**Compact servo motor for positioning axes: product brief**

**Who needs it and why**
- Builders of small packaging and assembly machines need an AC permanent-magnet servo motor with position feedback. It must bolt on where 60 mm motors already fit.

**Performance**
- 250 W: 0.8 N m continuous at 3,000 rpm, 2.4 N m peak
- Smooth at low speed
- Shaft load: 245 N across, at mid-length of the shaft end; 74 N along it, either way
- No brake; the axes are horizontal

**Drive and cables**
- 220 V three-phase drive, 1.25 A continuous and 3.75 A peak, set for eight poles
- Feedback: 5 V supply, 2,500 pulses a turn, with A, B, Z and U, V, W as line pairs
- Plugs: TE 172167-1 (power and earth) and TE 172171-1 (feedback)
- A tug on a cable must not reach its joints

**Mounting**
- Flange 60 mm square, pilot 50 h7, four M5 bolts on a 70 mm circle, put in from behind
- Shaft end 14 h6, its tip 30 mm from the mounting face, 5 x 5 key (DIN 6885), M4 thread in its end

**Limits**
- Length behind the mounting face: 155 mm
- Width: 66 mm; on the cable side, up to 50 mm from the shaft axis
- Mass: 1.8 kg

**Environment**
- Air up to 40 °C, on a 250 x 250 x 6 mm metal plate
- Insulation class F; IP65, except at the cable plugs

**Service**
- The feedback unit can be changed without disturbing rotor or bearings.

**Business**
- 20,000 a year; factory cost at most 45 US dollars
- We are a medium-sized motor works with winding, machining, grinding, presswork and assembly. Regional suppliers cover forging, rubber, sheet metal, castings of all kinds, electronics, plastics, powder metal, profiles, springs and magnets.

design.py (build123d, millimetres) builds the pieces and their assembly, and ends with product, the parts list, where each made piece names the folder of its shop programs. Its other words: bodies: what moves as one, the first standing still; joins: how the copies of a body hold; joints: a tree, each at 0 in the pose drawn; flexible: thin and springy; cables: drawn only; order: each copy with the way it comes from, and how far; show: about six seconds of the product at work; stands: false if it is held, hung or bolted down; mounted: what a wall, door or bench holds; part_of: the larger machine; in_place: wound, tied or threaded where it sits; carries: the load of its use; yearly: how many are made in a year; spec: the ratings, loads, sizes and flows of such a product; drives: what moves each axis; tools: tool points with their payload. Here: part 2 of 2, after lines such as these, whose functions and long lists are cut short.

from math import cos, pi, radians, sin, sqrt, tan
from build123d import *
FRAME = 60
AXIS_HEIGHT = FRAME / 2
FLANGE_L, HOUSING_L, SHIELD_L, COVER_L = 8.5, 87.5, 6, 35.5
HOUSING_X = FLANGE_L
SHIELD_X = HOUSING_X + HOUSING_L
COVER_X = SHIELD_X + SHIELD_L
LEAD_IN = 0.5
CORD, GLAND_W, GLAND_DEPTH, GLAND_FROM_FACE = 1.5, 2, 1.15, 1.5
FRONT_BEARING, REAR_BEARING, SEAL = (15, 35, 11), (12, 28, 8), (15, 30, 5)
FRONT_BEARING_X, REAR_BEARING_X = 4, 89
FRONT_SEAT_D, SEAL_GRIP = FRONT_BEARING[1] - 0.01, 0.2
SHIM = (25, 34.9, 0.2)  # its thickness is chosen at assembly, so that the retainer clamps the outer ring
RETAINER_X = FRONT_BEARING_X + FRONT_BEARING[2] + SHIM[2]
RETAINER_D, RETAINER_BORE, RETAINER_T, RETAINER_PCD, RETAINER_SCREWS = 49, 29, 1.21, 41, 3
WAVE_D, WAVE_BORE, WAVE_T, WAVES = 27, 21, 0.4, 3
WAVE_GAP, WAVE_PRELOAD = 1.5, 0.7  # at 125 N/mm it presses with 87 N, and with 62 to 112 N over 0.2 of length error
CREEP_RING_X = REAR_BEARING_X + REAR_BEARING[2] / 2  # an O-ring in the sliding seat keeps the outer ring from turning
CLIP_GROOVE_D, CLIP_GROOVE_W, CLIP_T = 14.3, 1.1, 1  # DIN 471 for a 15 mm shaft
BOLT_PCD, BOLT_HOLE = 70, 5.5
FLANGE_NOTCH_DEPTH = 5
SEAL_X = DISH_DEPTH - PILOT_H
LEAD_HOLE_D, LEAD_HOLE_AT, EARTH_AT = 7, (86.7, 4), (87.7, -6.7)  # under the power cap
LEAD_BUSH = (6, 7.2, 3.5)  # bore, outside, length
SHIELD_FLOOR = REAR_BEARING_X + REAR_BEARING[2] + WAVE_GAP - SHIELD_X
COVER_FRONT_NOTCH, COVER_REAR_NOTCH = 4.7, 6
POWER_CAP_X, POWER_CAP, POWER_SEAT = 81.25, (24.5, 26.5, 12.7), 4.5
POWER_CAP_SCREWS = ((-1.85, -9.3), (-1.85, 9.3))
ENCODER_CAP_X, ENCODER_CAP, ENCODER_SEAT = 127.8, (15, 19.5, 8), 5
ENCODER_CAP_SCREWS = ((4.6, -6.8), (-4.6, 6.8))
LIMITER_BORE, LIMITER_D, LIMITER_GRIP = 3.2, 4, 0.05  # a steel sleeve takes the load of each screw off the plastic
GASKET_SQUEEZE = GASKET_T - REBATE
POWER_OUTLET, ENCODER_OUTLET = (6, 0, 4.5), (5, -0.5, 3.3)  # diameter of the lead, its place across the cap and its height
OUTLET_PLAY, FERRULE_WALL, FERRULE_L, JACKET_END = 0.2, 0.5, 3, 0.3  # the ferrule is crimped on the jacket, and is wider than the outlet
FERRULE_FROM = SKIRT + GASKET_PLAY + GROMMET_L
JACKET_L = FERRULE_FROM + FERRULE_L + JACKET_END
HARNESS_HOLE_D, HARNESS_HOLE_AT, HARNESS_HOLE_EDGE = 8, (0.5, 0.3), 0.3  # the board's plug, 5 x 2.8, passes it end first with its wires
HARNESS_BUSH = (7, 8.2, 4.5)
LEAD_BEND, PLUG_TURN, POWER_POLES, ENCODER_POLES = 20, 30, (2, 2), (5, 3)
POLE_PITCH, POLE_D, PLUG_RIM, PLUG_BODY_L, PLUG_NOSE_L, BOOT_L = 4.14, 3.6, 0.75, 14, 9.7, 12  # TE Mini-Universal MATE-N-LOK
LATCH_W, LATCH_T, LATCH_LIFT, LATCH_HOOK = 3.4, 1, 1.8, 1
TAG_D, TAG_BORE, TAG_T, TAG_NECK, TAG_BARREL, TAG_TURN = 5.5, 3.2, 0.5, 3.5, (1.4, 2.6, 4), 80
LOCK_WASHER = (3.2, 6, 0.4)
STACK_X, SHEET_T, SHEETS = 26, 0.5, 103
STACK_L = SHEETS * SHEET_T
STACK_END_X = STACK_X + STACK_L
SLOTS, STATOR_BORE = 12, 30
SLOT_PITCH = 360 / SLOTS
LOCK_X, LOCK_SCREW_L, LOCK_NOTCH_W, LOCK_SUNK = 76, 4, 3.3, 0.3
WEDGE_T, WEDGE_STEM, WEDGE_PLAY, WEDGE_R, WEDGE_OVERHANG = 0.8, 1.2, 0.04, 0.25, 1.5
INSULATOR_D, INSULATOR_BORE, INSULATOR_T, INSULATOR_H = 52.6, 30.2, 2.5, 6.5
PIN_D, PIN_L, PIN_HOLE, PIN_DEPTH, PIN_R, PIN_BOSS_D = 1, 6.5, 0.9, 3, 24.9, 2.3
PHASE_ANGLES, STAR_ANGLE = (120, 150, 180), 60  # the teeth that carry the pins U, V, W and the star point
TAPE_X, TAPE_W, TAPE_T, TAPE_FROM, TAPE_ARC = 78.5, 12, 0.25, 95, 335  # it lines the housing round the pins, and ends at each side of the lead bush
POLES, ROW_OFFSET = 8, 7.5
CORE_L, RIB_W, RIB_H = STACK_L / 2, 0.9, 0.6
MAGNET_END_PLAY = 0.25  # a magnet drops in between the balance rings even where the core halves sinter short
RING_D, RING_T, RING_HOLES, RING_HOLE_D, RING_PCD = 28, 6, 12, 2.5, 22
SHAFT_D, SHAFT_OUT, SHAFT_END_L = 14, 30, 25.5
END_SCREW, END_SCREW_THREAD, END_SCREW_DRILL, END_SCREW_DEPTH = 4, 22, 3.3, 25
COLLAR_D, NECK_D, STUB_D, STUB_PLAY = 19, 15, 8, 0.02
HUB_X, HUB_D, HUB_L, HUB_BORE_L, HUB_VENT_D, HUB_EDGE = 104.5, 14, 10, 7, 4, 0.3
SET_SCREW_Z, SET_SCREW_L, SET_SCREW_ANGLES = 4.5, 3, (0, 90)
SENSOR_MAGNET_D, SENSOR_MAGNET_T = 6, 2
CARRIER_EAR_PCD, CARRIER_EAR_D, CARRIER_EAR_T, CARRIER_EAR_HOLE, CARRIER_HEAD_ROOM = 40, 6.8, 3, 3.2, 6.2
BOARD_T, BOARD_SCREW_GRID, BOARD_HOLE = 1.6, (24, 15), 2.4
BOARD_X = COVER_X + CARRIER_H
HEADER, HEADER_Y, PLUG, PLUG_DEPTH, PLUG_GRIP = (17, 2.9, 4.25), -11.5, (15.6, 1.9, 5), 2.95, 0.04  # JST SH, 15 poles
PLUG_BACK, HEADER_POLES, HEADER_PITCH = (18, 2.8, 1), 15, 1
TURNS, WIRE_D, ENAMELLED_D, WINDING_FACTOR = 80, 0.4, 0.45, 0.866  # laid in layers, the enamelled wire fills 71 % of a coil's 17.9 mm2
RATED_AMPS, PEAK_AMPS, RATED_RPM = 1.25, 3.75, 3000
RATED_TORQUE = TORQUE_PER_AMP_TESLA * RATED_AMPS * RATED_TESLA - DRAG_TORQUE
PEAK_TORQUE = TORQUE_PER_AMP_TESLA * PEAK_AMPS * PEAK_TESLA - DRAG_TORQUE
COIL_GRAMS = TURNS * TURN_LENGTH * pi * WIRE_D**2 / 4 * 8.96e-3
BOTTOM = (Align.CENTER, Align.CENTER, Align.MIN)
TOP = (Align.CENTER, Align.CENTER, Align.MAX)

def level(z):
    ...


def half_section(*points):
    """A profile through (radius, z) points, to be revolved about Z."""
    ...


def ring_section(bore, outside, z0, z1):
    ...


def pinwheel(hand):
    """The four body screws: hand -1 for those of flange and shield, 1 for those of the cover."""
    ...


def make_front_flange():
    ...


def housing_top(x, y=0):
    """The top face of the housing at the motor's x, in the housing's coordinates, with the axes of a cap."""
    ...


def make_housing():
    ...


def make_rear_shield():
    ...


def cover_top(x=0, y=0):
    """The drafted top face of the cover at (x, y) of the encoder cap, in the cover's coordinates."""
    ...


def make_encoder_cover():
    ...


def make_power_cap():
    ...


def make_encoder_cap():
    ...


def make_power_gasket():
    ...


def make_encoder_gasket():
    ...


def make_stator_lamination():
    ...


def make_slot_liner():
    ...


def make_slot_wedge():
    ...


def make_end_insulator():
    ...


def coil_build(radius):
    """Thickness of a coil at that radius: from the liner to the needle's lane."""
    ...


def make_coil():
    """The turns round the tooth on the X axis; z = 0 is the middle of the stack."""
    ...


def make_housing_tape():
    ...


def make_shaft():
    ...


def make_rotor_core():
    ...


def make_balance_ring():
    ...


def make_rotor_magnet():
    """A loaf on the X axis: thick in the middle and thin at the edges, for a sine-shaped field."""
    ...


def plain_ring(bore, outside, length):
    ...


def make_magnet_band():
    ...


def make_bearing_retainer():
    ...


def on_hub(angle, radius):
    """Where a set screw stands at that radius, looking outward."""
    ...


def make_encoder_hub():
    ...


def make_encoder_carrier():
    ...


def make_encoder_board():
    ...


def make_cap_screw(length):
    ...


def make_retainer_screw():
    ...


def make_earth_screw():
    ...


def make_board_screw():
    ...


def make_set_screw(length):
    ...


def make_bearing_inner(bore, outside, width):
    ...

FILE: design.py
def make_bearing_outer(bore, outside, width):
    """The outer ring with its balls and both seals, which lie a little below its faces."""
    inside, seals = bore + 0.35 * (outside - bore), bore + 0.75 * (outside - bore)
    with BuildPart() as ring:
        revolve(ring_section(inside, outside, 0, width), Axis.Z)
        chamfer(ring.edges().filter_by(GeomType.CIRCLE).group_by(SortBy.RADIUS)[-1], 0.3)
        for z in (0, width):
            revolve(ring_section(bore, seals, z - 0.2, z + 0.2), Axis.Z, mode=Mode.SUBTRACT)
        with Locations(level(width / 2)):
            Torus((bore + outside) / 4, 0.15 * (outside - bore))
    return ring.part


def make_shaft_seal():
    """The lip looks out of the motor, toward the water, and is drawn free, a little inside the shaft."""
    r, out, width = SEAL[0] / 2, (SEAL[1] + SEAL_GRIP) / 2, SEAL[2]
    with BuildPart() as seal:
        revolve(half_section((r + 0.4, width), (out - 0.4, width), (out, width - 0.4), (out, 0), (out - 1.5, 0), (out - 1.5, width - 1.5), (r + 1.6, width - 1.5),
                             (r + 1.6, 0.6), (r + 0.5, 0.6), (r - 0.2, 1.5), (r + 0.4, width - 1.5)), Axis.Z)
    return seal.part


def make_o_ring(bore):
    with BuildPart() as ring:
        Torus((bore + CORD) / 2, CORD / 2)
    return ring.part


def make_circlip():
    r = CLIP_GROOVE_D / 2
    with BuildPart() as clip:
        with BuildSketch():
            with Locations((0, -0.5)):
                Circle(r + 1.7)
            with Locations((0, r + 1.2)):
                RectangleRounded(7.6, 4.4, 1.5)
            Circle(r, mode=Mode.SUBTRACT)
            Rectangle(1.4, 2 * r, align=(Align.CENTER, Align.MIN), mode=Mode.SUBTRACT)
            with Locations((-2.2, r + 1.6), (2.2, r + 1.6)):
                Circle(0.85, mode=Mode.SUBTRACT)
        extrude(amount=CLIP_T)
    return clip.part


def make_wave_washer():
    """It stands on z = 0, and is drawn higher than its gap by what it is pressed together."""
    swing, steps = (WAVE_GAP + WAVE_PRELOAD - WAVE_T) / 2, 8 * WAVES
    rims = [Edge.make_spline([Vector(d / 2, 0, swing * (1 + cos(2 * pi * WAVES * k / steps))).rotate(Axis.Z, 360 * k / steps) for k in range(steps)], periodic=True)
            for d in (WAVE_BORE, WAVE_D)]
    with BuildPart() as washer:
        add(Solid.extrude(Face.make_surface_from_curves(*rims), (0, 0, WAVE_T)))
    return washer.part


def make_round(diameter, length):
    with BuildPart() as rod:
        Cylinder(diameter / 2, length, align=BOTTOM)
    return rod.part


def plug_section(poles):
    return [count * POLE_PITCH + 2 * PLUG_RIM for count in poles]


def make_lead_plug(poles, lead):
    """A keyed plug with a thumb latch on top; its heat-shrink boot starts at z = 0."""
    (width, height), back, front = plug_section(poles), BOOT_L, BOOT_L + PLUG_BODY_L
    with BuildPart() as plug:
        with BuildSketch():
            RectangleRounded(lead + 1, lead + 1, lead / 2)
        with BuildSketch(level(back)):
            RectangleRounded(width - PLUG_RIM, height - PLUG_RIM, PLUG_RIM)
        loft(ruled=True)
        with Locations(level(back)):
            Box(width, height, PLUG_BODY_L, align=BOTTOM)
        # a silo round each contact; the first is square, as the key
        silos = GridLocations(POLE_PITCH, POLE_PITCH, *poles)
        with BuildSketch(level(front)):
            with silos:
                Circle(POLE_D / 2)
            with Locations(silos.local_locations[0]):
                RectangleRounded(POLE_D + 0.1, POLE_D + 0.1, LEAD_IN)
            with silos:
                Circle(POLE_D / 2 - LEAD_IN, mode=Mode.SUBTRACT)
        extrude(amount=PLUG_NOSE_L)
        # the latch rocks on a web, and hooks over a ramp on the mating half
        top, lever, web, tip = height / 2, height / 2 + LATCH_LIFT, front - 3 * LATCH_T, front + PLUG_NOSE_L / 2
        with BuildSketch(Plane.YZ):
            with BuildLine():
                Polyline((top, web), (lever, web), (lever, back + LATCH_T), (lever + LATCH_T, back + LATCH_T), (lever + LATCH_T, tip + 2 * LATCH_HOOK),
                         (lever, tip + 2 * LATCH_HOOK), (lever - LATCH_HOOK, tip), (lever, tip), (lever, web + LATCH_T), (top, web + LATCH_T), close=True)
            make_face()
        extrude(amount=LATCH_W / 2, both=True)
    return plug.part


def make_earth_tag():
    """A ring terminal whose crimp barrel points along X."""
    bore, outside, length = TAG_BARREL
    with BuildPart() as tag:
        with BuildSketch():
            Circle(TAG_D / 2)
            Rectangle(TAG_NECK + length / 2, bore, align=(Align.MIN, Align.CENTER))
            Circle(TAG_BORE / 2, mode=Mode.SUBTRACT)
        extrude(amount=TAG_T)
        with BuildSketch(Plane.YZ.offset(TAG_NECK)), Locations((0, outside / 2)):
            Circle(outside / 2)
            Circle(bore / 2, mode=Mode.SUBTRACT)
        extrude(amount=length)
    return tag.part


def make_ferrule(lead):
    return plain_ring(lead, lead + 2 * FERRULE_WALL, FERRULE_L)


def make_limiter(length):
    return plain_ring(LIMITER_BORE, LIMITER_D, length)


def make_board_header():
    with BuildPart() as header:
        Box(*HEADER, align=BOTTOM)
        with Locations(level(HEADER[2])):
            Box(PLUG[0], PLUG[1] - PLUG_GRIP, PLUG_DEPTH, align=TOP, mode=Mode.SUBTRACT)
    return header.part


def make_harness_plug():
    with BuildPart() as plug:
        Box(*PLUG, align=BOTTOM)
        with Locations(level(PLUG[2])):
            Box(*PLUG_BACK, align=TOP)
    return plug.part


# ======== Places in the product
def on_axis(x, turn=0):
    """A round piece at that place along the motor, turned about the shaft."""
    return Plane((x, 0, AXIS_HEIGHT), x_dir=(0, 1, 0), z_dir=(1, 0, 0)).location * Rot(Z=turn)


def on_housing(x, y=0, z=0):
    return on_axis(HOUSING_X) * housing_top(x, y).location * Pos(0, 0, z)


def on_cover(x=0, y=0, z=0):
    return on_axis(COVER_X) * cover_top(x, y).location * Pos(0, 0, z)


def on_lead(cap_at, cap, outlet):
    """Where a lead enters its cap: Z points along it into the cap, and Y up."""
    return cap_at * Plane((-cap[0] / 2, *outlet[1:]), x_dir=(0, 1, 0), z_dir=(1, 0, 0)).location


def on_floor(lead_at, poles):
    """Where the plug of that lead lies, behind the motor."""
    x, y, _ = lead_at.position
    under_drop = Pos(x - LEAD_BEND, y + 2 * LEAD_BEND, plug_section(poles)[1] / 2) * Rot(Z=PLUG_TURN)
    return under_drop * Plane((0, LEAD_BEND, 0), x_dir=(-1, 0, 0), z_dir=(0, 1, 0)).location


FLIPPED, TURNED_ROUND = Rot(X=180), Rot(Y=180)
GLAND = GLAND_FROM_FACE + GLAND_W / 2
POWER_LEAD_AT, ENCODER_LEAD_AT = on_lead(on_housing(POWER_CAP_X), POWER_CAP, POWER_OUTLET), on_lead(on_cover(), ENCODER_CAP, ENCODER_OUTLET)
POWER_PLUG_AT, ENCODER_PLUG_AT = on_floor(POWER_LEAD_AT, POWER_POLES), on_floor(ENCODER_LEAD_AT, ENCODER_POLES)
TAG_AT = on_housing(*EARTH_AT, LOCK_WASHER[2]) * Rot(Z=TAG_TURN)
PLUG_AT = on_axis(BOARD_X + BOARD_T + HEADER[2] - PLUG_DEPTH) * Pos(0, HEADER_Y)
PIN_X = STACK_END_X + INSULATOR_H - PIN_DEPTH
MAGNET_PLACES = [on_axis(STACK_X + row * CORE_L + MAGNET_END_PLAY / 2, k * 360 / POLES + (row - 0.5) * ROW_OFFSET) for row in (0, 1) for k in range(POLES)]

if __name__ == "__main__":
    lamination, liner, insulator, coil, magnet = make_stator_lamination(), make_slot_liner(), make_end_insulator(), make_coil(), make_rotor_magnet()
    wedge, core, balance_ring, pin, o_ring = make_slot_wedge(), make_rotor_core(), make_balance_ring(), make_round(PIN_D, PIN_L), make_o_ring(50)
    body_screw, cover_screw, cap_screw, short_screw = (make_cap_screw(length) for length in (12, 35, 10, 8))
    power_limiter, encoder_limiter = make_limiter(POWER_SEAT), make_limiter(ENCODER_SEAT)
    retainer_screw, board_screw, set_screw = make_retainer_screw(), make_board_screw(), make_set_screw(SET_SCREW_L)
    assembly = Compound(children=[
        on_axis(HOUSING_X) * make_housing(),  # Housing-1
        on_axis(0) * make_front_flange(),  # Front flange-1
        on_axis(SHIELD_X) * make_rear_shield(),  # Rear shield-1
        on_axis(COVER_X) * make_encoder_cover(),  # Encoder cover-1
        *[on_axis(FLANGE_NOTCH_DEPTH) * Pos(at) * FLIPPED * body_screw for at in pinwheel(-1)],  # Body screw
        *[on_axis(COVER_X) * Pos(at) * body_screw for at in pinwheel(-1)],  # Body screw
        *[on_axis(COVER_X + COVER_L - COVER_REAR_NOTCH) * Pos(at) * cover_screw for at in pinwheel(1)],  # Cover screw
        *[on_axis(x) * o_ring for x in (HOUSING_X + GLAND, COVER_X + GLAND)],  # Spigot O-ring
        on_axis(SHIELD_X - GLAND) * make_o_ring(51),  # Shield O-ring-1
        on_axis(CREEP_RING_X) * make_o_ring(REAR_BEARING[1]),  # Bearing O-ring-1
        *[on_axis(STACK_X + k * SHEET_T) * lamination for k in range(SHEETS)],  # Stator lamination
        *[on_axis(STACK_X - INSULATOR_T, (k + 0.5) * SLOT_PITCH) * liner for k in range(SLOTS)],  # Slot liner
        on_axis(STACK_X) * TURNED_ROUND * insulator,  # End insulator-1
        on_axis(STACK_END_X) * insulator,  # End insulator-2
        *[on_axis(STACK_X + STACK_L / 2, PHASE_ANGLES[0] + k * SLOT_PITCH) * coil for k in range(SLOTS)],  # Stator coil
        *[on_axis(STACK_X - INSULATOR_T - WEDGE_OVERHANG, (k + 0.5) * SLOT_PITCH) * wedge for k in range(SLOTS)],  # Slot wedge
        on_axis(TAPE_X, TAPE_FROM) * make_housing_tape(),  # Housing tape-1
        *[on_axis(PIN_X, angle) * Pos(PIN_R, 0) * pin for angle in (*PHASE_ANGLES, STAR_ANGLE)],  # Terminal pin
        on_housing(LOCK_X, 0, -LOCK_SUNK) * make_set_screw(LOCK_SCREW_L),  # Stator lock screw-1
        on_axis(0) * make_shaft(),  # Shaft-1
        on_axis(STACK_X) * core,  # Rotor core-1
        on_axis(STACK_END_X) * FLIPPED * core,  # Rotor core-2
        *[on_axis(x) * balance_ring for x in (STACK_X - RING_T, STACK_END_X)],  # Balance ring
        *[place * magnet for place in MAGNET_PLACES],  # Rotor magnet
        on_axis(STACK_X) * make_magnet_band(),  # Magnet band-1
        on_axis(FRONT_BEARING_X) * make_bearing_inner(*FRONT_BEARING),  # Front bearing inner ring-1
        on_axis(FRONT_BEARING_X) * make_bearing_outer(*FRONT_BEARING),  # Front bearing outer ring-1
        on_axis(REAR_BEARING_X) * make_bearing_inner(*REAR_BEARING),  # Rear bearing inner ring-1
        on_axis(REAR_BEARING_X) * make_bearing_outer(*REAR_BEARING),  # Rear bearing outer ring-1
        on_axis(RETAINER_X - SHIM[2]) * plain_ring(*SHIM),  # Shim-1
        on_axis(RETAINER_X) * make_bearing_retainer(),  # Bearing retainer-1
        *[on_axis(RETAINER_X + RETAINER_T, k * 360 / RETAINER_SCREWS) * Pos(RETAINER_PCD / 2, 0) * retainer_screw for k in range(RETAINER_SCREWS)],  # Retainer screw
        on_axis(FRONT_BEARING_X - CLIP_T) * make_circlip(),  # Circlip-1
        on_axis(SEAL_X) * make_shaft_seal(),  # Shaft seal-1
        on_axis(SHIELD_X + SHIELD_FLOOR) * FLIPPED * make_wave_washer(),  # Wave washer-1
        on_axis(HUB_X) * make_encoder_hub(),  # Encoder hub-1
        *[on_axis(HUB_X) * on_hub(angle, (STUB_D - STUB_PLAY) / 2 + SET_SCREW_L) * set_screw for angle in SET_SCREW_ANGLES],  # Set screw
        on_axis(HUB_X + HUB_L - SENSOR_MAGNET_T) * make_round(SENSOR_MAGNET_D, SENSOR_MAGNET_T),  # Sensor magnet-1
        on_axis(COVER_X) * make_encoder_carrier(),  # Encoder carrier-1
        *[on_axis(COVER_X + CARRIER_EAR_T, turn) * Pos(CARRIER_EAR_PCD / 2, 0) * short_screw for turn in (0, 180)],  # Carrier screw
        on_axis(BOARD_X) * make_encoder_board(),  # Encoder board-1
        *[on_axis(BOARD_X + BOARD_T) * at * board_screw for at in GridLocations(*BOARD_SCREW_GRID, 2, 2)],  # Board screw
        on_axis(BOARD_X + BOARD_T) * Pos(0, HEADER_Y) * make_board_header(),  # Board header-1
        PLUG_AT * make_harness_plug(),  # Harness plug-1
        on_housing(POWER_CAP_X, 0, -GASKET_SQUEEZE / 2) * make_power_gasket(),  # Power gasket-1
        on_housing(POWER_CAP_X) * make_power_cap(),  # Power cap-1
        *[on_housing(POWER_CAP_X + x, y) * power_limiter for x, y in POWER_CAP_SCREWS],  # Power cap sleeve
        *[on_housing(POWER_CAP_X + x, y, POWER_SEAT) * short_screw for x, y in POWER_CAP_SCREWS],  # Power cap screw
        POWER_LEAD_AT * make_round(POWER_OUTLET[0], JACKET_L),  # Power lead-1
        POWER_LEAD_AT * Pos(0, 0, FERRULE_FROM) * make_ferrule(POWER_OUTLET[0]),  # Power ferrule-1
        POWER_PLUG_AT * make_lead_plug(POWER_POLES, POWER_OUTLET[0]),  # Power plug-1
        on_housing(*LEAD_HOLE_AT) * FLIPPED * plain_ring(*LEAD_BUSH),  # Lead bush-1
        on_housing(*EARTH_AT) * plain_ring(*LOCK_WASHER),  # Lock washer-1
        TAG_AT * make_earth_tag(),  # Earth tag-1
        on_housing(*EARTH_AT, LOCK_WASHER[2] + TAG_T) * make_earth_screw(),  # Earth screw-1
        on_cover(*HARNESS_HOLE_AT, -HARNESS_HOLE_EDGE) * FLIPPED * plain_ring(*HARNESS_BUSH),  # Harness bush-1
        on_cover(0, 0, -GASKET_SQUEEZE / 2) * make_encoder_gasket(),  # Encoder gasket-1
        on_cover() * make_encoder_cap(),  # Encoder cap-1
        *[on_cover(x, y) * encoder_limiter for x, y in ENCODER_CAP_SCREWS],  # Encoder cap sleeve
        *[on_cover(x, y, ENCODER_SEAT) * cap_screw for x, y in ENCODER_CAP_SCREWS],  # Cap screw
        ENCODER_LEAD_AT * make_round(ENCODER_OUTLET[0], JACKET_L),  # Encoder lead-1
        ENCODER_LEAD_AT * Pos(0, 0, FERRULE_FROM) * make_ferrule(ENCODER_OUTLET[0]),  # Encoder ferrule-1
        ENCODER_PLUG_AT * make_lead_plug(ENCODER_POLES, ENCODER_OUTLET[0]),  # Encoder plug-1
    ])


# ======== Wiring
def copies(name, count, first=1):
    return [f"{name}-{k}" for k in range(first, first + count)]


def way(place, point, direction):
    """A point of a cable and its direction there, both given in the coordinates of that place."""
    start, ahead = (place * Pos(point)).position, (place * Pos(Vector(point) + Vector(direction))).position
    return ["frame", [round(v, 2) for v in start], [round(v, 3) for v in (ahead - start).normalized()]]


def behind_stack(angle, radius, x, direction):
    """The same behind the stack; the direction is (outward, round the axis, rearward)."""
    return way(on_axis(x, angle), (radius, 0, 0), direction)


def coil_end(angle, radius, direction):
    """Where a wire leaves or enters the rear end of a coil."""
    return behind_stack(angle, radius, STACK_END_X + INSULATOR_T + coil_build(radius), direction)


# Wires and where they run
SLEEVED_D, LINK_X, LINK_RADII, LINK_RISE, TAIL_R = 1, STACK_END_X + 6.3, (17.7, 18.9, 20.1), 18, 21.4
TAIL_X = STACK_END_X + INSULATOR_H + 0.8
CORE_WIRE_D, CORE_PITCH, CORE_SPREAD, PHASE_R = 1.3, 1.4, 0.85, 22
PHASE_FAN = (((1.6, 0.6, 3.3), (1, 0.5, 0)), ((2, 1.5, 5), (1, 0.6, -0.2)), ((1.6, 3.5, 3.3), (1, 0.6, 0)))  # places and directions under the power cap
EARTH_LOOP = (((-1.2, 1.1, 6.3), (1, 0.2, 0.5)), ((3.1, 5.7, 8.2), (0.1, 1, -0.1)), ((6.2, 9.4, 4.8), (0.9, -0.1, -1)), ((8.4, 5.4, 1.6), (0, -1, -0.1)))
SIGNAL_D, SIGNAL_PITCH, SIGNAL_BEND, SERVICE_LOOP = 0.55, 0.6, 2.8, 10


def flying_lead(lead_at, plug_at):
    """From where the cores enter the jacket, forward out of the cap, over the far edge of the motor and down to the plug."""
    return [way(lead_at, (0, 0, JACKET_L), (0, 0, -1)), way(lead_at, (0, 0, 0), (0, 0, -1)),
            way(lead_at, (LEAD_BEND, 0, -LEAD_BEND), (1, 0, 0)), way(lead_at, (2 * LEAD_BEND, -LEAD_BEND, -LEAD_BEND), (0, -1, 0)),
            way(plug_at, (0, LEAD_BEND, -LEAD_BEND), (0, -1, 0)), way(plug_at, (0, 0, 0), (0, 0, 1))]


def power_core(column, row):
    """Where a core leaves the jacket of the power lead."""
    return way(POWER_LEAD_AT, (column * CORE_SPREAD, row * CORE_SPREAD, JACKET_L), (0, 0, 1))

def phase_lead(phase, column, row):
    """From the jacket, down through the housing and round behind the coils to the pin of that phase."""
    x, y = LEAD_HOLE_AT[0], LEAD_HOLE_AT[1] + (phase - 1) * CORE_PITCH
    angle, radius, over_hole = PHASE_ANGLES[phase], PHASE_R - phase * CORE_PITCH, on_housing(x, y)
    fanned = way(on_housing(POWER_CAP_X), *PHASE_FAN[phase])
    round_the_back = [behind_stack(a, radius, x, (0, 1, 0)) for a in range(98, angle - 15, 30)]
    return [power_core(column, row), fanned, way(over_hole, (0, 0, -1), (0, 0, -1)), way(over_hole, (0, 0, -3), (0, 0, -1)), *round_the_back,
            behind_stack(angle - 1, PIN_R - PIN_D / 2, x, (1, sqrt(3), 0))]


def earth_lead():
    """Over the phases and round them in a loop, with 15 mm of slack, so that it is the last core to go taut, into the barrel of its tag."""
    _, outside, length = TAG_BARREL
    return [power_core(1, 1), *(way(on_housing(POWER_CAP_X), *point) for point in EARTH_LOOP), way(TAG_AT, (TAG_NECK + length, 0, outside / 2), (-1, 0, 0))]


def coil_link(coil):
    """From a coil to the next one of its phase, three teeth on."""
    angle, radius = PHASE_ANGLES[0] + coil * SLOT_PITCH, LINK_RADII[coil % 3]
    start, end = angle + 4, angle + 3 * SLOT_PITCH - 4
    run = [behind_stack(a, radius, LINK_X, (0, 1, 0)) for a in (start + LINK_RISE, (start + end) / 2, end - LINK_RISE)]
    return [coil_end(start, radius, (0, 2, 1)), *run, coil_end(end, radius, (0, 2, -1))]


def coil_tail(angle, pin_angle):
    """From the first or last coil of a phase to a solder pin."""
    side = (pin_angle > angle) - (pin_angle < angle)
    run = [behind_stack(angle + side * LINK_RISE, TAIL_R + 1, TAIL_X, (1, 3 * side, 0))] if side else []
    return [coil_end(angle, TAIL_R, (1 - abs(side), 2 * side, 1)), *run, behind_stack(pin_angle - side, PIN_R - PIN_D / 2, TAIL_X, (1, 1.5 * side, 0))]


def encoder_wire(pole):
    """From that pole of the board's plug, through a loop that lets the cover be held off, up the bush and into the jacket of the lead."""
    rear, side = ((k - 1.5) * SIGNAL_PITCH for k in divmod(pole - 1, 4))
    across, bend, loop = ((HEADER_POLES + 1) / 2 - pole) * HEADER_PITCH, SIGNAL_BEND + rear, SERVICE_LOOP
    riser = ENCODER_LEAD_AT * Pos(-side, -SIGNAL_BEND, JACKET_L + bend)
    layer, rise = on_axis(riser.position.X), riser.position.X - PLUG_AT.position.X - PLUG[2]
    return [way(PLUG_AT, (across, 0, PLUG[2]), (0, 0, 1)), way(layer, (across + rise, HEADER_Y + side, 0), (1, 0, 0)),
            way(layer, (2 * loop - side, HEADER_Y + loop, 0), (0, 1, 0)), way(layer, (loop, HEADER_Y + 2 * loop - side, 0), (-1, 0, 0)),
            way(riser, (0, -loop, 0), (0, 1, 0)), way(riser, (0, 0, 0), (0, 1, 0)), way(ENCODER_LEAD_AT, (-side, rear, JACKET_L), (0, 0, -1))]


ROTOR = ["Shaft-1", *copies("Rotor core", 2), *copies("Balance ring", 2), *copies("Rotor magnet", 2 * POLES), "Magnet band-1", "Front bearing inner ring-1",
         "Rear bearing inner ring-1", "Circlip-1", "Encoder hub-1", *copies("Set screw", 2), "Sensor magnet-1"]
LAMINATIONS, LINERS, COILS, MAGNETS = copies("Stator lamination", SHEETS), copies("Slot liner", SLOTS), copies("Stator coil", SLOTS), copies("Rotor magnet", 2 * POLES)
WEDGES = copies("Slot wedge", SLOTS)
FRONT, REAR, ABOVE = [-1, 0, 0], [1, 0, 0], [0, 0, 1]
ABOVE_COVER, ALONG_COVER = (way(on_cover(), (0, 0, 0), direction)[2] for direction in (ABOVE, REAR))
BLACK_PAINT, BLACK_PLASTIC = "#2b2c30 paint", "#2b2c30 plastic"


def put(names, side, travel):
    return {"put": [names] if isinstance(names, str) else names, "from": side, "travel": travel}


product = {
    "name": "AC permanent-magnet servo motor, 60 mm flange, 250 W",
    "yearly": 20000,
    "pieces": {
        "Housing": {"folder": "housing", "material": "aluminium 6063-T6", "finish": BLACK_PAINT},
        "Front flange": {"folder": "front_flange", "material": "aluminium A380", "finish": BLACK_PAINT},  # its pilot and fits are masked and stay bare
        "Rear shield": {"folder": "rear_shield", "material": "aluminium A380", "finish": BLACK_PAINT},
        "Encoder cover": {"folder": "encoder_cover", "material": "aluminium A380", "finish": BLACK_PAINT},
        "Power cap": {"folder": "power_cap", "material": "PA6-GF30 V0", "finish": BLACK_PLASTIC},
        "Encoder cap": {"folder": "encoder_cap", "material": "PA6-GF30 V0", "finish": BLACK_PLASTIC},
        "Power gasket": {"folder": "power_gasket", "material": "rubber NBR", "finish": "black rubber"},
        "Encoder gasket": {"folder": "encoder_gasket", "material": "rubber NBR", "finish": "black rubber"},
        "Stator lamination": {"folder": "stator_lamination", "material": "electrical steel M400-50A", "finish": "steel"},
        "Slot liner": {"folder": "slot_liner", "material": "PET", "finish": "#e8e2cc plastic", "flexible": True},  # PET stands for class F polyester laminate
        "Slot wedge": {"folder": "slot_wedge", "material": "PBT-GF30 V0", "finish": "#c9b26b plastic"},  # PBT-GF30 stands for class F glass polyester
        "End insulator": {"folder": "end_insulator", "material": "PET", "finish": "#e6dfc8 plastic"},  # PET stands for PET-GF30 V0, a moulding grade rated for 155 C
        "Shaft": {"folder": "shaft", "material": "steel C45", "finish": "steel"},
        "Rotor core": {"folder": "rotor_core", "material": "sintered steel", "finish": "steel"},
        "Balance ring": {"folder": "balance_ring", "material": "sintered bronze", "finish": "bronze"},
        "Bearing retainer": {"folder": "bearing_retainer", "material": "steel DC01", "finish": "zinc steel"},
        "Encoder hub": {"folder": "encoder_hub", "material": "brass C360", "finish": "brass"},
        "Encoder carrier": {"folder": "encoder_carrier", "material": "PBT-GF30 V0", "finish": "black plastic"},
        "Encoder board": {"folder": "encoder_board", "material": "FR4", "finish": "green"},
        # wire and tape are bought on the reel, and wound in place by the maker; each winding is drawn as one solid
        "Stator coil": {"bought": f"enamelled copper wire {WIRE_D} mm, class F, {TURNS} turns", "material": "copper", "finish": "copper", "grams": round(COIL_GRAMS, 1)},
        "Magnet band": {"bought": "glass-fibre banding tape with epoxy, 0.2 mm", "finish": "clear", "grams": 1.7},
        "Housing tape": {"bought": "self-adhesive aramid insulating tape 12 x 0.25, class F", "finish": "#e8e2cc plastic", "grams": 0.5, "flexible": True},
        # the pins are drawn smooth, at the crests of their knurl
        "Terminal pin": {"bought": "tinned solder pin 1 x 6.5, with a knurled shank", "material": "brass C260", "finish": "steel"},
        "Rotor magnet": {"bought": "neodymium arc magnet N42SH, nickel plated", "finish": "chrome", "grams": 3.7},
        # both bearings are sealed, with C3 play; their balls are drawn as a ring
        "Front bearing inner ring": {"bought": "BEARING 6202"},
        "Front bearing outer ring": {"bought": "BEARING 6202"},
        "Rear bearing inner ring": {"bought": "BEARING 6001"},
        "Rear bearing outer ring": {"bought": "BEARING 6001"},
        "Shim": {"bought": "shim ring DIN 988 25x35x0.2", "material": "spring steel", "finish": "steel"},
        "Circlip": {"bought": "circlip DIN 471 15x1", "material": "spring steel", "finish": "blackened steel", "flexible": True},
        "Wave washer": {"bought": "wave spring washer 21x27x0.4 for a 28 mm bearing, 87 N at 1.5 mm", "material": "spring steel", "finish": "blackened steel", "flexible": True},
        "Shaft seal": {"bought": "radial shaft seal 15x30x5 NBR, rubber-cased", "material": "rubber NBR", "finish": "black rubber", "grams": 4},
        "Spigot O-ring": {"bought": "ORING 50x1.5", "material": "rubber NBR"},
        "Shield O-ring": {"bought": "ORING 51x1.5", "material": "rubber NBR"},
        "Bearing O-ring": {"bought": "ORING 28x1.5", "material": "rubber NBR"},
        "Sensor magnet": {"bought": "MAGNET 6x2"},  # magnetised across its diameter
        "Board header": {"bought": "keyed header JST BM15B-SRSS-TB, 15 poles", "material": "PA6", "finish": "#e6dfc8 plastic", "grams": 0.3},
        "Harness plug": {"bought": "keyed plug JST SHR-15V-S-B, 15 poles", "material": "PA6", "finish": "white plastic", "grams": 0.2},
        # only the clamped end of each lead is a piece; its whole run is among the cables
        "Power lead": {"bought": "motor cable 4 x 0.5 mm2, 300/500 V, 150 C, 6 mm", "material": "TPU", "finish": "black rubber"},
        "Encoder lead": {"bought": "screened encoder cable 7 x 2 x AWG 30 with drain wire, 5 mm, for 5 V supply and signals", "material": "TPU", "finish": "black rubber"},
        "Power ferrule": {"bought": "cable crimp ferrule 6 x 7 x 3", "material": "brass C260", "finish": "brass"},
        "Encoder ferrule": {"bought": "cable crimp ferrule 5 x 6 x 3", "material": "brass C260", "finish": "brass"},
        "Power plug": {"bought": "latching keyed plug TE 172167-1, 4 poles, 600 V 9 A, with crimp contacts and boot", "material": "PA6 V0", "finish": "white plastic", "grams": 3},
        "Encoder plug": {"bought": "latching keyed plug TE 172171-1, 15 poles, with crimp contacts and boot", "material": "PA6 V0", "finish": "white plastic", "grams": 8},
        "Power cap sleeve": {"bought": "compression limiter M3, 3.2 x 4 x 4.5", "material": "stainless steel 304", "finish": "steel"},
        "Encoder cap sleeve": {"bought": "compression limiter M3, 3.2 x 4 x 5", "material": "stainless steel 304", "finish": "steel"},
        "Lead bush": {"bought": "silicone insulating sleeve 6 x 0.6, cut to 3.5", "material": "silicone", "finish": "white rubber"},
        "Harness bush": {"bought": "silicone insulating sleeve 7 x 0.6, cut to 4.5", "material": "silicone", "finish": "white rubber"},
        "Earth tag": {"bought": "tinned crimp ring terminal DIN 46234 3-1, for the earth core", "material": "copper", "finish": "steel"},
        "Lock washer": {"bought": "serrated lock washer DIN 6798 A 3.2", "material": "spring steel", "finish": "zinc steel"},
        # the earth screw has its lock washer, the board screws form their own thread, and all others go in with thread locker
        "Earth screw": {"bought": "ISO7045 M3x4", "finish": "zinc steel"},
        "Body screw": {"bought": "ISO4762 M3x12", "finish": "blackened steel"},
        "Cover screw": {"bought": "ISO4762 M3x35", "finish": "blackened steel"},
        "Cap screw": {"bought": "ISO4762 M3x10", "finish": "blackened steel"},
        "Power cap screw": {"bought": "ISO4762 M3x8", "finish": "blackened steel"},  # it ends inside the housing's wall
        "Carrier screw": {"bought": "ISO4762 M3x8", "finish": "zinc steel"},
        "Retainer screw": {"bought": "ISO7380 M3x6", "finish": "zinc steel"},
        "Board screw": {"bought": "TAPPING 2.2x6.5", "finish": "zinc steel"},
        "Stator lock screw": {"bought": "ISO4026 M3x4", "finish": "blackened steel"},
        "Set screw": {"bought": "ISO4026 M3x3", "finish": "blackened steel"},
    },
    "bodies": {"frame": ["Housing-1"], "rotor": ROTOR},
    "joins": [
        # the stack is welded along its four round notches, and shrunk into the heated housing
        *[[a, b, "weld"] for a, b in zip(LAMINATIONS, LAMINATIONS[1:])],
        *[[sheet, "Housing-1", "press"] for sheet in LAMINATIONS],
        *[[liner, LAMINATIONS[0], "glue"] for liner in LINERS],
        *[[wedge, liner, "glue"] for wedge, liner in zip(WEDGES, LINERS)],
        ["Housing tape-1", "Housing-1", "glue"],
        ["End insulator-1", LAMINATIONS[0], "glue"], ["End insulator-2", LAMINATIONS[-1], "glue"],
        *[[coil, insulator, "glue"] for coil in COILS for insulator in copies("End insulator", 2)],
        *[[pin, "End insulator-2", "press"] for pin in copies("Terminal pin", 4)],
        *[[part, "Shaft-1", "press"] for part in (*copies("Rotor core", 2), *copies("Balance ring", 2), "Front bearing inner ring-1", "Rear bearing inner ring-1")],
        *[[magnet, f"Rotor core-{k // POLES + 1}", "glue"] for k, magnet in enumerate(MAGNETS)],
        *[["Magnet band-1", magnet, "glue"] for magnet in MAGNETS],
        *[[ring, core, "glue"] for ring, core in zip(copies("Balance ring", 2), copies("Rotor core", 2))],
        ["Circlip-1", "Shaft-1", "snap"],
        ["Front bearing outer ring-1", "Front flange-1", "press"], ["Shaft seal-1", "Front flange-1", "press"],
        ["Lead bush-1", "Housing-1", "press"], ["Harness bush-1", "Encoder cover-1", "press"],
        ["Sensor magnet-1", "Encoder hub-1", "glue"],
        *[[sleeve, f"{side} cap-1", "press"] for side in ("Power", "Encoder") for sleeve in copies(f"{side} cap sleeve", 2)],
        *[[f"{side} ferrule-1", f"{side} lead-1", "crimp"] for side in ("Power", "Encoder")],
        *[[f"{side} gasket-1", f"{side} lead-1", "press"] for side in ("Power", "Encoder")],
        *[[screw, "Housing-1", "glue"] for screw in (*copies("Power cap screw", 2), "Stator lock screw-1")],
        *[[screw, "Encoder cover-1", "glue"] for screw in copies("Cap screw", 2)],
        ["Board header-1", "Encoder board-1", "solder"], ["Harness plug-1", "Board header-1", "press"],  # the plug has a friction lock and comes out by hand
    ],
    "joints": [{"name": "shaft", "type": "hinge", "on": "frame", "moves": "rotor", "at": [0, 0, AXIS_HEIGHT], "axis": [1, 0, 0]}],
    "drives": [{"joint": "shaft", "by": [COILS[0], MAGNETS[0]], "rated": round(RATED_TORQUE, 1), "peak": round(PEAK_TORQUE, 1),
                "speed": RATED_RPM * 6, "brake": False}],
    "tools": [{"on": "Shaft-1", "at": [-SHAFT_OUT / 2, 0, AXIS_HEIGHT], "payload_kg": 25}],
    # Supply, from a servo drive in a cabinet of its own, which has the fuses, limits current and overload, and takes the torque off at its stop button:
    #   U, V, W: 220 V three-phase, 1.25 A rated and 3.75 A peak; power plug 1, 2, 3 -> cores of 0.5 mm2 -> pins -> four coils in series -> star pin
    #   earth:   power plug 4 -> green and yellow core with a loop of slack -> crimped tag under a screw of its own on the housing
    #   5 V:     200 mA with all pairs loaded; encoder plug 2 and 3 -> red and black wire, AWG 30 -> header J1 -> angle sensor and two line drivers
    #   signals: pairs A 9/13, B 4/14, Z 7/5, U 6/8, V 10/12, W 11/15 and the screen on 1 go back through the grey wires, pole for pole
    # It has no brake, fan or temperature sensor: 35 W of copper loss and about 12 W from iron and friction leave through housing and flange.
    # The wires between the coils are sleeved in glass silicone, and laced to the coil ends before varnishing.
    "cables": [
        {"d": POWER_OUTLET[0], "finish": "black rubber", "through": flying_lead(POWER_LEAD_AT, POWER_PLUG_AT)},
        {"d": CORE_WIRE_D, "finish": "red plastic", "through": phase_lead(0, -1, -1)},
        {"d": CORE_WIRE_D, "finish": "white plastic", "through": phase_lead(1, -1, 1)},
        {"d": CORE_WIRE_D, "finish": "blue plastic", "through": phase_lead(2, 1, -1)},
        {"d": CORE_WIRE_D, "finish": "#9acd32 plastic", "through": earth_lead()},
        *[{"d": ENAMELLED_D, "finish": "copper", "through": coil_tail(angle, angle)} for angle in (*PHASE_ANGLES, STAR_ANGLE)],
        *[{"d": SLEEVED_D, "finish": "white plastic", "through": coil_link(coil)} for coil in range(SLOTS - 3)],
        *[{"d": SLEEVED_D, "finish": "white plastic", "through": coil_tail(STAR_ANGLE + k * SLOT_PITCH, STAR_ANGLE)} for k in (-1, 1)],
        {"d": ENCODER_OUTLET[0], "finish": "black rubber", "through": flying_lead(ENCODER_LEAD_AT, ENCODER_PLUG_AT)},
        *[{"d": SIGNAL_D, "finish": {2: "red", 3: "black"}.get(pole, "grey") + " plastic", "through": encoder_wire(pole)} for pole in range(1, HEADER_POLES + 1)],
    ],
    "order": [
        {"put": ["Housing-1"]}, put("Stator lock screw-1", ABOVE, 8),
        {"group": "stator", "steps": [
            {"put": LAMINATIONS[:1]}, *[put(sheet, REAR, 5) for sheet in LAMINATIONS[1:]],
            put(LINERS, REAR, 60), put("End insulator-1", FRONT, 10), put("End insulator-2", REAR, 10), put(copies("Terminal pin", 4), REAR, 10),
            {"put": COILS, "in_place": "wound"}, put(WEDGES, FRONT, 65)]},
        put("@stator", REAR, 85), put("Housing tape-1", REAR, 20), put("Lead bush-1", ABOVE, 8),
        # each lead comes made up and tested, with its gasket, ferrule and plugs; the phase cores are soldered to their pins through the open rear end
        {"group": "power lead", "steps": [{"put": ["Power lead-1"]}, put("Power ferrule-1", REAR, 5), put("Power gasket-1", FRONT, 25)]},
        put("@power lead", ABOVE, 15), put("Power plug-1", ABOVE, 15),
        put("Lock washer-1", ABOVE, 10), put("Earth tag-1", ABOVE, 10), put("Earth screw-1", ABOVE, 12),
        {"group": "power cap", "steps": [{"put": ["Power cap-1"]}, put(copies("Power cap sleeve", 2), ABOVE, 15)]},
        put("@power cap", ABOVE, 20), put(copies("Power cap screw", 2), ABOVE, 25),
        # the magnets are laid between the ribs unmagnetised, and magnetised under their band
        {"group": "rotor", "steps": [
            {"put": ["Shaft-1"]}, put("Balance ring-1", REAR, 95), put("Rotor core-1", REAR, 90), put("Rotor core-2", REAR, 65), put("Balance ring-2", REAR, 40),
            *[put(magnet, way(place, (0, 0, 0), (1, 0, 0))[2], 5) for magnet, place in zip(MAGNETS, MAGNET_PLACES)],
            {"put": ["Magnet band-1"], "in_place": "wound"},
            put(["Rear bearing inner ring-1", "Rear bearing outer ring-1"], REAR, 30)]},
        {"group": "front end", "steps": [
            {"put": ["Front flange-1"]}, put(["Front bearing inner ring-1", "Front bearing outer ring-1"], REAR, 20), put("Shim-1", REAR, 10),
            put("Bearing retainer-1", REAR, 10), put(copies("Retainer screw", RETAINER_SCREWS), REAR, 15), put("Spigot O-ring-1", REAR, 15),
            put("@rotor", REAR, 55), put("Circlip-1", FRONT, 40), put("Shaft seal-1", FRONT, 40)]},
        put("@front end", FRONT, 110),
        put(copies("Body screw", 4), FRONT, 20),
        # grease keeps the wave washer in its seat while the shield goes on
        {"group": "rear end", "steps": [
            {"put": ["Rear shield-1"]}, put("Shield O-ring-1", FRONT, 12), put("Spigot O-ring-2", REAR, 12), put("Wave washer-1", FRONT, 15),
            put("Bearing O-ring-1", FRONT, 10)]},
        put("@rear end", REAR, 30),
        put(copies("Body screw", 4, 5), REAR, 25),
        {"group": "hub", "steps": [{"put": ["Encoder hub-1"]}, put("Sensor magnet-1", REAR, 8)]},
        put("@hub", REAR, 15), put("Set screw-1", [0, 1, 0], 8), put("Set screw-2", ABOVE, 8),
        put("Encoder carrier-1", REAR, 25), put(copies("Carrier screw", 2), REAR, 25),
        {"group": "board", "steps": [{"put": ["Encoder board-1"]}, put("Board header-1", REAR, 8)]},
        put("@board", REAR, 15), put(copies("Board screw", 4), REAR, 15),
        # the lead's small plug goes end first through the cover's hole and out of its mouth, and is plugged in while the cover is held off
        {"group": "encoder lead", "steps": [{"put": ["Encoder lead-1"]}, put("Encoder ferrule-1", ALONG_COVER, 5), put("Encoder gasket-1", [-v for v in ALONG_COVER], 16)]},
        {"group": "encoder cap", "steps": [{"put": ["Encoder cap-1"]}, put(copies("Encoder cap sleeve", 2), ABOVE_COVER, 10)]},
        {"group": "cover", "steps": [
            {"put": ["Encoder cover-1"]}, put("Harness bush-1", ABOVE_COVER, 8), put("@encoder lead", ABOVE_COVER, 12), put("@encoder cap", ABOVE_COVER, 15),
            put(copies("Cap screw", 2), ABOVE_COVER, 20)]},
        put("Harness plug-1", REAR, 10), put("@cover", REAR, 40), put(copies("Cover screw", 4), REAR, 45), put("Encoder plug-1", ABOVE, 20),
    ],
    "show": [{"move": {"shaft": 90}, "seconds": 0.7}, {"move": {"shaft": 270}, "seconds": 0.9}, {"move": {"shaft": 1440}, "seconds": 2.4, "steady": True},
             {"move": {"shaft": 0}, "seconds": 2}],
    "carries": [{"on": ["Shaft-1"], "newtons": 245}],
    "stands": False, "mounted": ["Front flange-1"], "part_of": "servo axis of a machine",
    "spec": {
        "size": [SHAFT_OUT + COVER_X + COVER_L, None, FRAME + POWER_CAP[2]],  # the body is 60 wide; the leads lie beside it
        "grams": 1550,
        "volts": 220, "watts": 250, "ip": 65,
        "mates": [["Front flange-1", f"PCD {BOLT_PCD}"], ["Shaft-1", f"M{END_SCREW}"]],
        "loads": [{"on": "Shaft-1", "newtons": 245, "way": [0, 0, -1], "at": [-SHAFT_OUT / 2, 0, AXIS_HEIGHT]},
                  {"on": "Shaft-1", "newtons": 74, "way": [1, 0, 0], "at": [-SHAFT_OUT, 0, AXIS_HEIGHT]},
                  {"joint": "shaft", "newton_metres": 2.4}],
    },
}
